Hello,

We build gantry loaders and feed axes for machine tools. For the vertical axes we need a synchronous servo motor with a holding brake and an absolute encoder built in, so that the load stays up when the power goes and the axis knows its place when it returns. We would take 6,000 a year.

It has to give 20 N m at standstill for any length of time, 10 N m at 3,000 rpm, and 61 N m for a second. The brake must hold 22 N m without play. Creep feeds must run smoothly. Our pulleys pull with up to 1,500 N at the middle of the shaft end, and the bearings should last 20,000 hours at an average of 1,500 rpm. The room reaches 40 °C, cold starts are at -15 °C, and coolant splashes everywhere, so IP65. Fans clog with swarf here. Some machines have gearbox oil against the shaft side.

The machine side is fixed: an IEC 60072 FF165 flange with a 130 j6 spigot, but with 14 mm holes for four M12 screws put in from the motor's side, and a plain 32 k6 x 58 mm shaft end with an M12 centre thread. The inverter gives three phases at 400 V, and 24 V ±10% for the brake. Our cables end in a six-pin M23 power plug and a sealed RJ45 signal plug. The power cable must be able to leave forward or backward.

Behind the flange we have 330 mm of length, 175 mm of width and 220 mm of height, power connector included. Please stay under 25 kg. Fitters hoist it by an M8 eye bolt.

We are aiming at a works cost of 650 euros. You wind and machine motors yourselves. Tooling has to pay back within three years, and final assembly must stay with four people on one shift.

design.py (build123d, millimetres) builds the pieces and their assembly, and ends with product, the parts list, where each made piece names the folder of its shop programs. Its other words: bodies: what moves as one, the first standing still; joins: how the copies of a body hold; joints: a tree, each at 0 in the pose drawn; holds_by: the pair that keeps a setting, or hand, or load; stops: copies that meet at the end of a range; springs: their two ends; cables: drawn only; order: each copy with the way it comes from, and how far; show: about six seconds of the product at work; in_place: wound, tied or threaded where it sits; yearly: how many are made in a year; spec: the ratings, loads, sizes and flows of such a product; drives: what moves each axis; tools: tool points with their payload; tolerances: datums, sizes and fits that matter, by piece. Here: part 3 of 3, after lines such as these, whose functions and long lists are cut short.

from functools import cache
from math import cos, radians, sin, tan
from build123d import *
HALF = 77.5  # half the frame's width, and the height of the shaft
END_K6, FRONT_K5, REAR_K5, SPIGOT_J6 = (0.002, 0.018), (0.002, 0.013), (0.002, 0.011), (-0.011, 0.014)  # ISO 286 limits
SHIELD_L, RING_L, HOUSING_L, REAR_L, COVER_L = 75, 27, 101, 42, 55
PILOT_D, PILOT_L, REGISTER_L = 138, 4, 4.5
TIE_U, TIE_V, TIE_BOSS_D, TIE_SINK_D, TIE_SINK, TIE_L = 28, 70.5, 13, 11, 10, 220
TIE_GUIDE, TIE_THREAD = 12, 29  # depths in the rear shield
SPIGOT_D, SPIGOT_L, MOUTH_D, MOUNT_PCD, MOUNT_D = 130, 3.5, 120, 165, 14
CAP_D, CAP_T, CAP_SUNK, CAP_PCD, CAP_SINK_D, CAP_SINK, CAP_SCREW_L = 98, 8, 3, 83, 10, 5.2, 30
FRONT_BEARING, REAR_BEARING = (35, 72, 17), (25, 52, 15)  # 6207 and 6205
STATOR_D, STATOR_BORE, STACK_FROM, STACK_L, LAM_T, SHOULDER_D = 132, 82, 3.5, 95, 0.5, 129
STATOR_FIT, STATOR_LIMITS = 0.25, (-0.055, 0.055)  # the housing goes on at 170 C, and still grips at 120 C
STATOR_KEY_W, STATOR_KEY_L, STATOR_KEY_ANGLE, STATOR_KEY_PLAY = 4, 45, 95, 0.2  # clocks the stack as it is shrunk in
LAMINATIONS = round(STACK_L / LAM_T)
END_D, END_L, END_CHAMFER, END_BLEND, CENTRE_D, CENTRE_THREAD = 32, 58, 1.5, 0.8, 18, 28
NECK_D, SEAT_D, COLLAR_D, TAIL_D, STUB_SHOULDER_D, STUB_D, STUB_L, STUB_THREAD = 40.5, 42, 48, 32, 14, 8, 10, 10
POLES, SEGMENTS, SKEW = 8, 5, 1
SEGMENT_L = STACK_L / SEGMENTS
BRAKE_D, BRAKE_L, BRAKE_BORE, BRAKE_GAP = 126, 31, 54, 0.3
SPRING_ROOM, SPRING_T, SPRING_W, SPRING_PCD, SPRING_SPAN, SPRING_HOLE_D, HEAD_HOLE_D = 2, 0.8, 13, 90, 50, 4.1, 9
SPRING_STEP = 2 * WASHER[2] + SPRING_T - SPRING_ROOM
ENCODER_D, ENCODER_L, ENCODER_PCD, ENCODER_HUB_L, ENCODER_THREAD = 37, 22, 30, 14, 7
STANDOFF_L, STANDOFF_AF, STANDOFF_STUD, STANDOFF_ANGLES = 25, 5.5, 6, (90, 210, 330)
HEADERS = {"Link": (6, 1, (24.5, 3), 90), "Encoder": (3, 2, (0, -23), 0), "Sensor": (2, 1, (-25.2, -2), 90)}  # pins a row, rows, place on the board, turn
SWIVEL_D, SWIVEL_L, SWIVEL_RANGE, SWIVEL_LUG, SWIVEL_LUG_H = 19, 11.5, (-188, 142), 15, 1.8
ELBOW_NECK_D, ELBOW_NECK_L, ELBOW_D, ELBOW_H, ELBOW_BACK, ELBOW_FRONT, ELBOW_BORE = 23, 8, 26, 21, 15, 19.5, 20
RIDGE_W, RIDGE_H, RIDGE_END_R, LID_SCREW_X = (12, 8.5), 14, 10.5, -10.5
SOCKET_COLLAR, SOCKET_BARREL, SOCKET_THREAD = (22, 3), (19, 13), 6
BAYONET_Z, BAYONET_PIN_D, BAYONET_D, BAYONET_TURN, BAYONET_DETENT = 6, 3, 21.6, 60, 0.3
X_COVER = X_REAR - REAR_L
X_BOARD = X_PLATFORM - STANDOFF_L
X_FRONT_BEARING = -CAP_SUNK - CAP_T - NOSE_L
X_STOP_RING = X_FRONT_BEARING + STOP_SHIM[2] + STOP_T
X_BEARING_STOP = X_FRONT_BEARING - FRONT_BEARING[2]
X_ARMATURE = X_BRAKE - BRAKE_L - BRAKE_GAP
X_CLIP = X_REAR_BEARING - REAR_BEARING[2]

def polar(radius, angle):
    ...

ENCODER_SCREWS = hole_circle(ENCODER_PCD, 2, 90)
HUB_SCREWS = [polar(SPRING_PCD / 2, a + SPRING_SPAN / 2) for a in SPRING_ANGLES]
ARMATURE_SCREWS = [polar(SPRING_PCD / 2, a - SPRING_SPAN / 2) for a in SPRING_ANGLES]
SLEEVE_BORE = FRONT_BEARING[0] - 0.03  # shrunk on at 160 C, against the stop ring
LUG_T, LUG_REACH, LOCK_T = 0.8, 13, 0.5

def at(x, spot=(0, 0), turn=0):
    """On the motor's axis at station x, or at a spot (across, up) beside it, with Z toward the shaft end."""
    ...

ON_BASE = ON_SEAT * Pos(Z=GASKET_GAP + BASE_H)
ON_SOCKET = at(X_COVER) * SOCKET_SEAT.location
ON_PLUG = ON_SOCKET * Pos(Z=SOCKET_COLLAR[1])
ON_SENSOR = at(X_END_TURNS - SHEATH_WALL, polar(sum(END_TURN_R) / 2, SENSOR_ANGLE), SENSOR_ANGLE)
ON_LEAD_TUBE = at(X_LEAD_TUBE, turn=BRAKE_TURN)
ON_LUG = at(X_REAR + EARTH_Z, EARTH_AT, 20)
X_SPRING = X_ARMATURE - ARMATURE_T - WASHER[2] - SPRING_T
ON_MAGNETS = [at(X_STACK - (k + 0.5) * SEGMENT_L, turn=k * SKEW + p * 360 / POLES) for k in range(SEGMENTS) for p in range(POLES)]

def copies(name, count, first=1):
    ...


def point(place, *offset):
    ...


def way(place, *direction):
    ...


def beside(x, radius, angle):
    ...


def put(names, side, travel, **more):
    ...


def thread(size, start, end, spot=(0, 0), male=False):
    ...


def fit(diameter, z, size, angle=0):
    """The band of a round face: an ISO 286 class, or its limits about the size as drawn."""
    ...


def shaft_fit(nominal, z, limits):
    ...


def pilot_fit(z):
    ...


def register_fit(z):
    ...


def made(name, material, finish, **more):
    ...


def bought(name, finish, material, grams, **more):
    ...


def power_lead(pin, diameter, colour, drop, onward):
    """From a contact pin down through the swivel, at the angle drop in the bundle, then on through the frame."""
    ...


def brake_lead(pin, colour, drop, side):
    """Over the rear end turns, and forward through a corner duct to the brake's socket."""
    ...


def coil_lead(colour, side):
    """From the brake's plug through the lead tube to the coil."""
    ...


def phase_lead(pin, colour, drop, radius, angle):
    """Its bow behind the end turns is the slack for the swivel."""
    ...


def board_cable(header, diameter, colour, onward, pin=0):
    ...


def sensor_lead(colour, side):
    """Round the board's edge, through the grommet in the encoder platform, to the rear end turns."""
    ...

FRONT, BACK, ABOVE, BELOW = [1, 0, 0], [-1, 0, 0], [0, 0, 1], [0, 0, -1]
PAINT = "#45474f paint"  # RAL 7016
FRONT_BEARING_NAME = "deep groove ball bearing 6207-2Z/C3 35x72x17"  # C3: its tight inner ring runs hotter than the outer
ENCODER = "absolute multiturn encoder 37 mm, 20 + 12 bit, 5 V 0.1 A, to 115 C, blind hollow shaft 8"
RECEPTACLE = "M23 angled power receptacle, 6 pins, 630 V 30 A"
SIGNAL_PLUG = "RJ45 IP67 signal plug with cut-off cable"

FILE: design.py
STACK, ROTOR_SEGMENTS, MAGNETS = copies("Stator lamination", LAMINATIONS), copies("Rotor segment", SEGMENTS), copies("Rotor magnet", SEGMENTS * POLES)
SWIVELLING = ["Connector elbow-1", "Connector barrel-1", "Connector insert-1", *copies("Contact pin", 6)]

product = {
    "name": "Synchronous servo motor, shaft height 80, 20 N m, with holding brake and absolute encoder",
    "yearly": 6000,
    "pieces": {
        **made("Drive shield", "aluminium A380", PAINT, inside="aluminium"),  # flange face and spigot are masked and stay bare
        **made("Lifting ring", "aluminium A380", PAINT),
        **made("Stator housing", "aluminium 6063-T6", PAINT),
        **made("Rear shield", "aluminium A380", PAINT),
        **made("Encoder cover", "aluminium A380", PAINT),
        **made("Bearing cap", "aluminium 6061-T6", "aluminium"),
        **made("Connector gasket", "rubber FKM", "black rubber"),
        **made("Stator lamination", "electrical steel M400-50A", "steel"),
        **made("End insulator", "PPS-GF40", "black plastic"),
        **made("Shaft", "steel C45", "steel"),
        **made("Seal sleeve", "bearing steel 100Cr6", "steel"),
        **made("Rotor segment", "sintered steel", "steel"),
        **made("Balance ring", "aluminium 6061-T6", "aluminium"),
        **made("Brake inner pole", "mild steel S235", "steel"),
        **made("Brake outer pole", "mild steel S235", "steel"),
        **made("Coil bobbin", "PBT-GF30", "black plastic"),
        **made("Brake armature", "mild steel S235", "steel"),
        **made("Lead tube", "stainless steel 304", "stainless steel"),
        **made("Brake hub", "steel C45", "steel"),
        **made("Brake spring", "spring steel", "steel", flexible=True),
        **made("Torque plate", "stainless spring steel 301", "stainless steel", flexible=True),
        **made("Interface board", "FR4", "green plastic"),
        **made("Rating label", "PET", "#d9dce6 plastic"),
        "Warning label": bought("hot-surface warning label ISO 7010 W017, side 30", "#f0d21e plastic", "PET", 0.1),
        **made("Shaft label", "PET", "#f0402a plastic"),
        # Winding, bandage and brake coil are wound in place from bought wire and tape
        "Stator winding": bought("stator winding of enamelled copper wire 3 x 0.95 with slot liners, 3 phases, 400 V 12 A, class F", "copper", "copper", 2200),
        "Temperature sensor": bought("Pt1000 winding temperature sensor with double-insulated leads", "white plastic", "PPS-GF40", 1),
        "Sensor sheath": bought("closed silicone-glass sleeve, reinforced insulation, 6 kV, class H", "#b5552d plastic", "silicone rubber", 0.5),
        "Rotor magnet": bought("NdFeB arc magnet N38UH 23 x 18.8 x 4", "nickel", "NdFeB", 13),
        "Rotor bandage": bought("glass-fibre banding tape, resin-impregnated", "#c9b56a plastic", "glass fibre", 13),
        "Brake magnet": bought("NdFeB ring magnet N42SH 104 x 77 x 3, axial", "nickel", "NdFeB", 86),
        "Brake coil": bought("brake coil of enamelled copper wire 0.4, 650 turns, 24 V 22 W", "copper", "copper", 215),
        "Coil potting": bought("heat-conducting epoxy potting resin, class H", "black plastic", "epoxy resin", 11),
        "Lead sleeve": bought("silicone cable sleeve 3.4 x 0.25, class H", "black rubber", "silicone rubber", 0.2),
        "Gap shim": bought("shim ring DIN 988 42x52, thickness chosen", "steel", "steel C45", 3),
        "Front bearing outer": bought(FRONT_BEARING_NAME, "steel", "bearing steel 100Cr6", 200),
        "Front bearing inner": bought(FRONT_BEARING_NAME, "steel", "bearing steel 100Cr6", 90),
        "Rear bearing outer": {"bought": "BEARING 6205"},
        "Rear bearing inner": {"bought": "BEARING 6205"},
        "Wave spring": bought("wave spring washer 51.5 x 44 x 0.6, 140 N", "blackened steel", "spring steel", 2.7, flexible=True),
        "Circlip": bought("circlip DIN 471 25x1.2", "blackened steel", "spring steel", 2, flexible=True),
        "Stop shim": bought("shim ring DIN 988 35x45, thickness chosen", "steel", "steel C45", 2.4),
        "Stop ring": bought("circlip DIN 471 35x1.5", "blackened steel", "spring steel", 4, flexible=True),
        "Stator key": bought("parallel key DIN 6885 B 4x4x45", "steel", "steel C45", 5.6),
        "Hub key": bought("parallel key DIN 6885 A 12x8x20", "steel", "steel C45", 13),
        "Shaft seal": bought("radial shaft seal DIN 3760 A 42x62x7 FKM", "#0d5660 plastic", "rubber FKM", 20),
        "Cap O-ring": {"bought": "ORING 95.5x1.5", "material": "rubber FKM"},
        "Cover O-ring": {"bought": "ORING 75.5x1.5", "material": "rubber FKM"},
        "Socket O-ring": {"bought": "ORING 17x1.5", "material": "rubber FKM"},
        "Swivel O-ring": {"bought": "ORING 16.5x1.5", "material": "rubber FKM"},
        "Dowel": {"bought": "ISO2338 3x12"},
        "Tie bolt": bought("motor through bolt M6 x 220, hex socket head, class 8.8", "blackened steel", "steel C45", 51,
                           threads=[thread(6, TIE_THREAD - TIE_L, -TIE_L, male=True)]),
        "Cap screw": bought("low head cap screw DIN 7984 M5x30, class 8.8", "zinc steel", "steel C45", 5, threads=[thread(5, 0, -CAP_SCREW_L, male=True)]),
        "Sealing washer": bought("copper washer DIN 7603 A 5x9x1", "copper", "copper", 0.4),
        "Plate washer": {"bought": "ISO7089 M3"},
        "Earth washer": {"bought": "DIN137 M4"},
        "Pole screw": {"bought": "ISO4762 M4x16", "finish": "stainless steel"},  # not magnetic
        "Cover screw": {"bought": "ISO4762 M4x14"},
        "Stub screw": {"bought": "ISO4762 M4x12"},
        **{name: {"bought": "ISO7380 M4x6"} for name in ("Hub screw", "Armature screw", "Earth screw")},
        **{name: {"bought": "ISO7089 M4"} for name in ("Hub washer", "Armature washer")},
        **{name: {"bought": "ISO7380 M3x6"} for name in ("Plate screw", "Board screw")},
        "Base screw": {"bought": "ISO7380 M3x10", "finish": PAINT},
        "Lid screw": {"bought": "ISO10642 M3x5", "finish": PAINT},
        "Standoff": bought("hex standoff M3 x 25, male-female", "brass", "brass C360", 5,
                           threads=[thread(3, 0, -STANDOFF_STUD, male=True), thread(3, STANDOFF_L, STANDOFF_L - STANDOFF_STUD - 1)]),
        "Encoder case": bought(ENCODER, "aluminium", "aluminium", 85, threads=[thread(3, 0, -ENCODER_THREAD, spot) for spot in ENCODER_SCREWS]),
        "Encoder hub": bought(ENCODER, "stainless steel", "stainless steel 303", 12),
        **{f"{name} {half}": bought(f"{kind}, 2 mm pitch, {rows} x {pins} pins, 3 A, to 125 C", "black plastic", "PPS-GF40", 0.5)
           for name, (pins, rows, *_) in HEADERS.items()
           for half, kind in (("header", "shrouded header with polarising peg"), ("plug", "keyed crimp plug"))},
        **{f"Brake {half}": bought(f"keyed round blind-mate {half}, 2 pins, 3 A, to 150 C", "black plastic", "PPS-GF40", 1) for half in ("socket", "plug")},
        "Signal socket": bought("RJ45 IP67 panel socket M16x1.5 with 24 V contacts", "nickel", "zinc", 28, threads=[thread(16, 0, -SOCKET_THREAD, male=True)]),
        "Signal plug": bought("bayonet ring for RJ45 IP67 plug", "chrome", "zinc", 20),
        "Plug boot": bought(SIGNAL_PLUG, "#55536a plastic", "PA6", 3),
        "Cable stub": bought(SIGNAL_PLUG, "#6fae7c plastic", "PVC", 1),
        "Connector base": bought("swivel flange 28 x 28 for M23 receptacle", PAINT, "zinc", 28),
        "Swivel clip": bought("snap ring 19 x 0.8", "steel", "spring steel", 0.33, flexible=True),
        "Friction ring": bought("tolerance ring, wave spring strip 19 x 3.7 x 0.25", "stainless steel", "stainless spring steel 301", 0.5, flexible=True),
        "Connector elbow": bought(RECEPTACLE, PAINT, "zinc", 62, threads=[thread(3, ELBOW_H + RIDGE_H - 2.4, ELBOW_H + RIDGE_H - 6.5, (LID_SCREW_X, 0))]),
        "Connector barrel": bought(RECEPTACLE, "nickel", "zinc", 14),
        "Connector insert": bought(RECEPTACLE, "#9c2230 plastic", "PBT-GF30 V0", 7),
        "Contact pin": bought(RECEPTACLE, "gold", "brass C360", 0.7),
        "Lead grommet": bought("silicone sleeve grommet 4 x 5", "black rubber", "silicone rubber", 0.1),
        "Earth lug": bought("crimp ring terminal M4 1.5 mm2", "tin", "copper", 1),
    },
    "bodies": {
        "frame": ["Stator housing-1"],
        "rotor": ["Shaft-1", "Seal sleeve-1", "Front bearing inner-1", "Rear bearing inner-1", "Circlip-1", *ROTOR_SEGMENTS, *MAGNETS, "Rotor bandage-1",
                  *copies("Balance ring", 2), "Brake hub-1", "Hub key-1", *copies("Brake spring", 3), *copies("Hub washer", 3), *copies("Hub screw", 3),
                  "Gap shim-1", "Stop shim-1", "Stop ring-1", "Encoder hub-1", "Stub screw-1"],
        "armature": ["Brake armature-1", *copies("Armature washer", 3), *copies("Armature screw", 3)],
        "connector": [*SWIVELLING, "Lid screw-1", "Swivel clip-1"],
    },
    # Every screw but the earth screw goes in with thread-locking adhesive, which is not listed
    "joins": [
        # Housing, rotor segments, rings, hub and sleeve are heated and shrunk on
        *[[sheet, "Stator housing-1", "press"] for sheet in STACK],
        # Retaining compound beds the key in the housing, and also on the edges of the 90 sheets that it spans
        ["Stator key-1", "Stator housing-1", "glue"],
        # Impregnating resin bonds the sheets and the winding
        *[[a, b, "glue"] for a, b in zip(["End insulator-2", *STACK], [*STACK, "End insulator-1"])],
        *[["Stator winding-1", name, "glue"] for name in ("End insulator-1", "End insulator-2", "Sensor sheath-1")],
        ["Temperature sensor-1", "Sensor sheath-1", "glue"],
        *[[name, "Shaft-1", "press"] for name in (*ROTOR_SEGMENTS, *copies("Balance ring", 2), "Brake hub-1", "Seal sleeve-1",
                                                  "Front bearing inner-1", "Rear bearing inner-1")],
        ["Balance ring-1", ROTOR_SEGMENTS[0], "glue"], ["Balance ring-2", ROTOR_SEGMENTS[-1], "glue"],
        *[[name, ROTOR_SEGMENTS[k // POLES], "glue"] for k, name in enumerate(MAGNETS)],
        *[["Rotor bandage-1", name, "glue"] for name in MAGNETS[::POLES]],
        ["Shaft seal-1", "Bearing cap-1", "press"],
        ["Lead grommet-1", "Rear shield-1", "press"],
        ["Coil bobbin-1", "Brake outer pole-1", "glue"], ["Brake coil-1", "Coil bobbin-1", "linked"],
        *[[f"{name} header-1", "Interface board-1", "solder"] for name in HEADERS],
        # Class H epoxy; a jig on the brake's pilot and dowel hole holds tube and plug in place while it cures
        *[["Coil potting-1", name, "glue"] for name in ("Brake coil-1", "Brake outer pole-1")],
        *[["Lead tube-1", name, "glue"] for name in ("Brake outer pole-1", "Lead sleeve-1", "Brake plug-1")],
        ["Brake socket-1", "Stator housing-1", "glue"],
        # The small plugs have friction latches
        *[[f"{name} plug-1", f"{name} header-1", "press"] for name in HEADERS],
        ["Brake plug-1", "Brake socket-1", "press"], ["Signal plug-1", "Signal socket-1", "snap"],
        ["Rating label-1", "Stator housing-1", "glue"], ["Warning label-1", "Rear shield-1", "glue"], ["Shaft label-1", "Drive shield-1", "glue"],
    ],
    "joints": [
        {"name": "shaft", "type": "hinge", "on": "frame", "moves": "rotor", "at": point(at(X_FRONT_BEARING)), "axis": FRONT},
        # Magnet, coil and springs move the armature; it is drawn released, and without current it lies on the poles
        {"name": "brake", "type": "slide", "on": "rotor", "moves": "armature", "at": point(at(X_ARMATURE)), "axis": FRONT, "range": [0, BRAKE_GAP]},
        {"name": "swivel", "type": "hinge", "on": "frame", "moves": "connector", "at": point(ON_BASE), "axis": ABOVE, "range": SWIVEL_RANGE,
         "holds_by": ["Friction ring-1", "Connector elbow-1"]},
    ],
    "stops": [
        {"joint": "brake", "at": 0, "between": ["Brake armature-1", "Brake hub-1"]},
        {"joint": "brake", "at": BRAKE_GAP, "between": ["Brake armature-1", "Brake outer pole-1"]},
        *[{"joint": "swivel", "at": end, "between": ["Connector elbow-1", "Connector base-1"]} for end in SWIVEL_RANGE],
    ],
    "springs": [{"copy": name, "from": ["rotor", point(at(X_SPRING + SPRING_STEP + SPRING_T / 2, on_hub))],
                 "to": ["armature", point(at(X_SPRING + SPRING_T / 2, on_armature))]}
                for name, on_hub, on_armature in zip(copies("Brake spring", 3), HUB_SCREWS, ARMATURE_SCREWS)],
    # 20 N m lasts at standstill and 10 N m at the rated 3000 rpm; the rotor bears 6000 rpm
    "drives": [{"joint": "shaft", "by": ["Stator winding-1", "Rotor bandage-1"], "rated": 20, "peak": 61, "speed": 3000 * 6, "brake": True}],
    "tools": [{"on": "Shaft-1", "at": point(at(END_L / 2)), "payload_kg": 5}],

    # Supply rails; the inverter stands in a cabinet of its own, and its stop button cuts the phases and the brake current:
    #   U, V, W    inverter, 3 x 400 V, 12.1 A at standstill, 41 A for a second: M23 pins 1, 2 and 6, three 1.5 mm2 leads, winding in star
    #   earth      middle M23 pin, 1.5 mm2 lead, ring lug and screw in the rear shield; bare joint faces bond the rest of the frame
    #   brake      inverter's brake output, 24 V 0.9 A: M23 pins 4 and 5, two 0.25 mm2 leads in a corner duct, keyed plug, lead tube, coil
    #   signal     inverter's encoder port, 24 V 0.1 A and two data pairs: RJ45 socket, link cable, J1 of the interface board
    #   5 V, 3.3 V the board's two step-down converters, 0.3 A and 0.2 A; 5 V with clock and data pairs: J2, encoder cable, encoder
    #   Pt1000     the board's divider and ADC input, 3.3 V 1 mA: J3, two double-insulated leads, sensor in its sheath on the rear end turns
    "cables": [
        phase_lead(2, "black", -90, 59, 135), phase_lead(1, "brown", 150, 56.5, 125), phase_lead(5, "grey", 90, 54, 115),
        power_lead(0, 2.4, "#8fb62a", -150, [[point(ON_LUG, LUG_REACH, 0, 2), way(ON_LUG, -1, 0, 0)]]),
        brake_lead(3, "red", -30, -1), brake_lead(4, "blue", 30, 1), coil_lead("red", -1), coil_lead("blue", 1),
        # A loop in the link cable lets the cover stand off while its plug is pulled
        board_cable("Link", 2, "black", [*[[beside(X_BOARD - 18, 18, angle)] for angle in (215, 270, 325, 20)], [point(ON_SOCKET, 0, 0, -SOCKET_THREAD), ABOVE]]),
        board_cable("Encoder", 2, "grey", [[beside(X_BOARD - 17, 26, 285)], [beside(X_BOARD - 7, 30.5, 298)], [beside(X_BOARD + 2, 31.6, 300), FRONT],
                                           [beside(X_BOARD + 13, ENCODER_D / 2, 300), way(at(0), *polar(-1, 300), 0)]]),
        sensor_lead("white", -1), sensor_lead("yellow", 1),
    ],
    "order": [
        {"group": "sensor", "steps": [{"put": ["Sensor sheath-1"]}, put("Temperature sensor-1", way(ON_SENSOR, -1, 0, 0), 15)]},
        {"group": "wound stator", "steps": [
            {"put": ["End insulator-2"]}, *[put(sheet, FRONT, 2) for sheet in STACK], put("End insulator-1", FRONT, 2),
            {"put": ["Stator winding-1"], "in_place": "wound"}, put("@sensor", BACK, 10),
            put("Stator key-1", way(at(0), *polar(1, STATOR_KEY_ANGLE), 0), 5)]},
        {"group": "brake rotor", "steps": [
            {"put": ["Brake hub-1"]}, *[put(copies(name, 3), FRONT, 15) for name in ("Hub washer", "Brake spring", "Hub screw", "Armature washer")],
            put("Brake armature-1", FRONT, 15), put(copies("Armature screw", 3), BACK, 25)]},
        {"group": "coil", "steps": [{"put": ["Coil bobbin-1"]}, {"put": ["Brake coil-1"], "in_place": "wound"}]},
        # The two poles, screwed together, have their faces ground in one pass; the magnet is magnetised after that
        {"group": "brake body", "steps": [
            {"put": ["Brake inner pole-1"]}, put("Brake magnet-1", BACK, 30), put("Brake outer pole-1", BACK, 30), put(copies("Pole screw", 4), FRONT, 25),
            put("@coil", BACK, 20), {"put": ["Coil potting-1"], "in_place": "poured"},
            put("Lead tube-1", way(ON_LEAD_TUBE, 0, 1, 0), 12), {"put": ["Lead sleeve-1"], "in_place": "threaded"}, put("Brake plug-1", BACK, 10)]},
        {"group": "cap", "steps": [{"put": ["Bearing cap-1"]}, put("Cap O-ring-1", BACK, 10)]},
        {"group": "drive end", "steps": [
            {"put": ["Drive shield-1"]}, put("Dowel-4", BACK, 60), put("@brake body", BACK, 55), put(["Front bearing inner-1", "Front bearing outer-1"], FRONT, 40),
            put("@cap", FRONT, 20), put(copies("Sealing washer", 4), FRONT, 15), put(copies("Cap screw", 4), FRONT, 45)]},
        {"group": "rotor", "steps": [
            {"put": ["Shaft-1"]}, *[put(name, BACK, 165) for name in ("Balance ring-1", *ROTOR_SEGMENTS, "Balance ring-2")],
            *[put(name, way(place, 1, 0, 0), 10) for name, place in zip(MAGNETS, ON_MAGNETS)],
            {"put": ["Rotor bandage-1"], "in_place": "wound"},
            put(["Rear bearing inner-1", "Rear bearing outer-1"], BACK, 40), put("Circlip-1", BACK, 25),
            put("Gap shim-1", FRONT, 155), put("Hub key-1", [0, 1, 0], 25), put("@brake rotor", FRONT, 155)]},
        {"group": "rear end", "steps": [
            {"put": ["Rear shield-1"]}, *[put(name, FRONT, 45) for name in ("Earth lug-1", "Earth washer-1", "Earth screw-1", "Wave spring-1", "Dowel-3")],
            put("Lead grommet-1", BACK, 10)]},
        {"group": "encoder", "steps": [
            {"put": ["Encoder case-1", "Encoder hub-1"]}, put(copies("Plate washer", 2), FRONT, 5), put("Torque plate-1", FRONT, 5),
            put(copies("Plate screw", 2), FRONT, 10)]},
        {"group": "board", "steps": [{"put": ["Interface board-1"]}, put([f"{name} header-1" for name in HEADERS], BACK, 10)]},
        {"group": "cover", "steps": [{"put": ["Encoder cover-1"]}, put("Socket O-ring-1", ABOVE, 10), put("Signal socket-1", ABOVE, 15)]},
        {"put": ["Stator housing-1"]}, put("@wound stator", FRONT, 135),
        # The housing goes back to lathe and mill for its pilots, joint faces and dowel holes, with the end turns capped against chips
        # Each joint face and pilot takes its bead of flange sealant before it closes
        put("@rear end", BACK, 40), put("Dowel-2", FRONT, 30), put("Brake socket-1", FRONT, 40), put("Lifting ring-1", FRONT, 30), put("Dowel-1", FRONT, 15),
        # The drive end is pressed on by its inner ring, through the empty seal seat; the greased seal follows once the sleeve is cold
        put("@rotor", FRONT, 200), put("@drive end", FRONT, 170), put(copies("Tie bolt", 8), FRONT, 225),
        # A tube pushes the stop ring over a cone on the shaft end and into its groove
        put("Stop shim-1", FRONT, 75), put("Stop ring-1", FRONT, 75), put("Seal sleeve-1", FRONT, 75), put("Shaft seal-1", FRONT, 70),
        put("Connector gasket-1", ABOVE, 5), put("Connector base-1", ABOVE, 10), put(copies("Base screw", 4), ABOVE, 25),
        *[put(name, ABOVE, 10) for name in ("Swivel O-ring-1", "Swivel clip-1", "Friction ring-1")], put(SWIVELLING, ABOVE, 15), put("Lid screw-1", ABOVE, 10),
        put(copies("Plate washer", 2, 3), BACK, 20), put("@encoder", BACK, 20), put("Stub screw-1", BACK, 25), put(copies("Plate screw", 2, 3), BACK, 30),
        put(copies("Standoff", 3), BACK, 30), put("@board", BACK, 10), put(copies("Board screw", 3), BACK, 15), put([f"{name} plug-1" for name in HEADERS], BACK, 10),
        put("Cover O-ring-1", BACK, 40), put("@cover", BACK, 45), put(copies("Cover screw", 4), BACK, 65),
        put(["Plug boot-1", "Cable stub-1"], ABOVE, 20),
        put("Signal plug-1", ABOVE, 40, turn={"at": point(ON_PLUG), "axis": ABOVE, "angle": BAYONET_TURN}),
        put(["Rating label-1", "Warning label-1", "Shaft label-1"], ABOVE, 5),
    ],
    "tolerances": {name: {"features": features} for name, features in {
        "Shaft": [shaft_fit(END_D, END_L / 2, END_K6), shaft_fit(FRONT_BEARING[0], X_STOP_RING / 2, FRONT_K5),
                  shaft_fit(FRONT_BEARING[0], X_BEARING_STOP + FRONT_BEARING[2] / 2, FRONT_K5),
                  shaft_fit(REAR_BEARING[0], X_CLIP + REAR_BEARING[2] / 2, REAR_K5)],
        "Seal sleeve": [fit(SLEEVE_BORE, X_FRONT_BEARING / 2, "H6")],
        "Rotor segment": [fit(SEAT_D, -SEGMENT_L / 2, "H7")],
        "Stator lamination": [fit(STATOR_D + STATOR_FIT, LAM_T / 2, STATOR_LIMITS)],
        "Stator housing": [fit(STATOR_D, -HOUSING_L / 2, "H7"), pilot_fit(PILOT_L / 2), pilot_fit(-HOUSING_L - PILOT_L / 2)],
        "Drive shield": [fit(SPIGOT_D, SPIGOT_L / 2, SPIGOT_J6), pilot_fit(-SHIELD_L - PILOT_L / 2)],
        "Lifting ring": [register_fit(-REGISTER_L / 2), register_fit(REGISTER_L / 2 - RING_L)],
        "Rear shield": [register_fit(-REGISTER_L / 2)],
    }.items()},
    "show": [{"move": {"shaft": 360}, "seconds": 1.5}, {"move": {"brake": BRAKE_GAP}, "seconds": 0.3}, {"move": {"swivel": 110}, "seconds": 0.8},
             {"move": {"swivel": 0}, "seconds": 0.8}, {"move": {"brake": 0}, "seconds": 0.3}, {"move": {"shaft": 1440}, "seconds": 2.5, "steady": True}],
    # Mass and ratings are estimates for a motor of this size
    "spec": {"grams": 21300, "size": [END_L - X_COVER + COVER_L, 2 * HALF, None], "volts": 400, "ip": 65, "mates": [["Drive shield-1", "PCD 165"]],
             "loads": [{"on": "Shaft-1", "newtons": 1500, "way": BELOW, "at": point(at(END_L / 2))}, {"joint": "shaft", "newton_metres": 61}]},
}
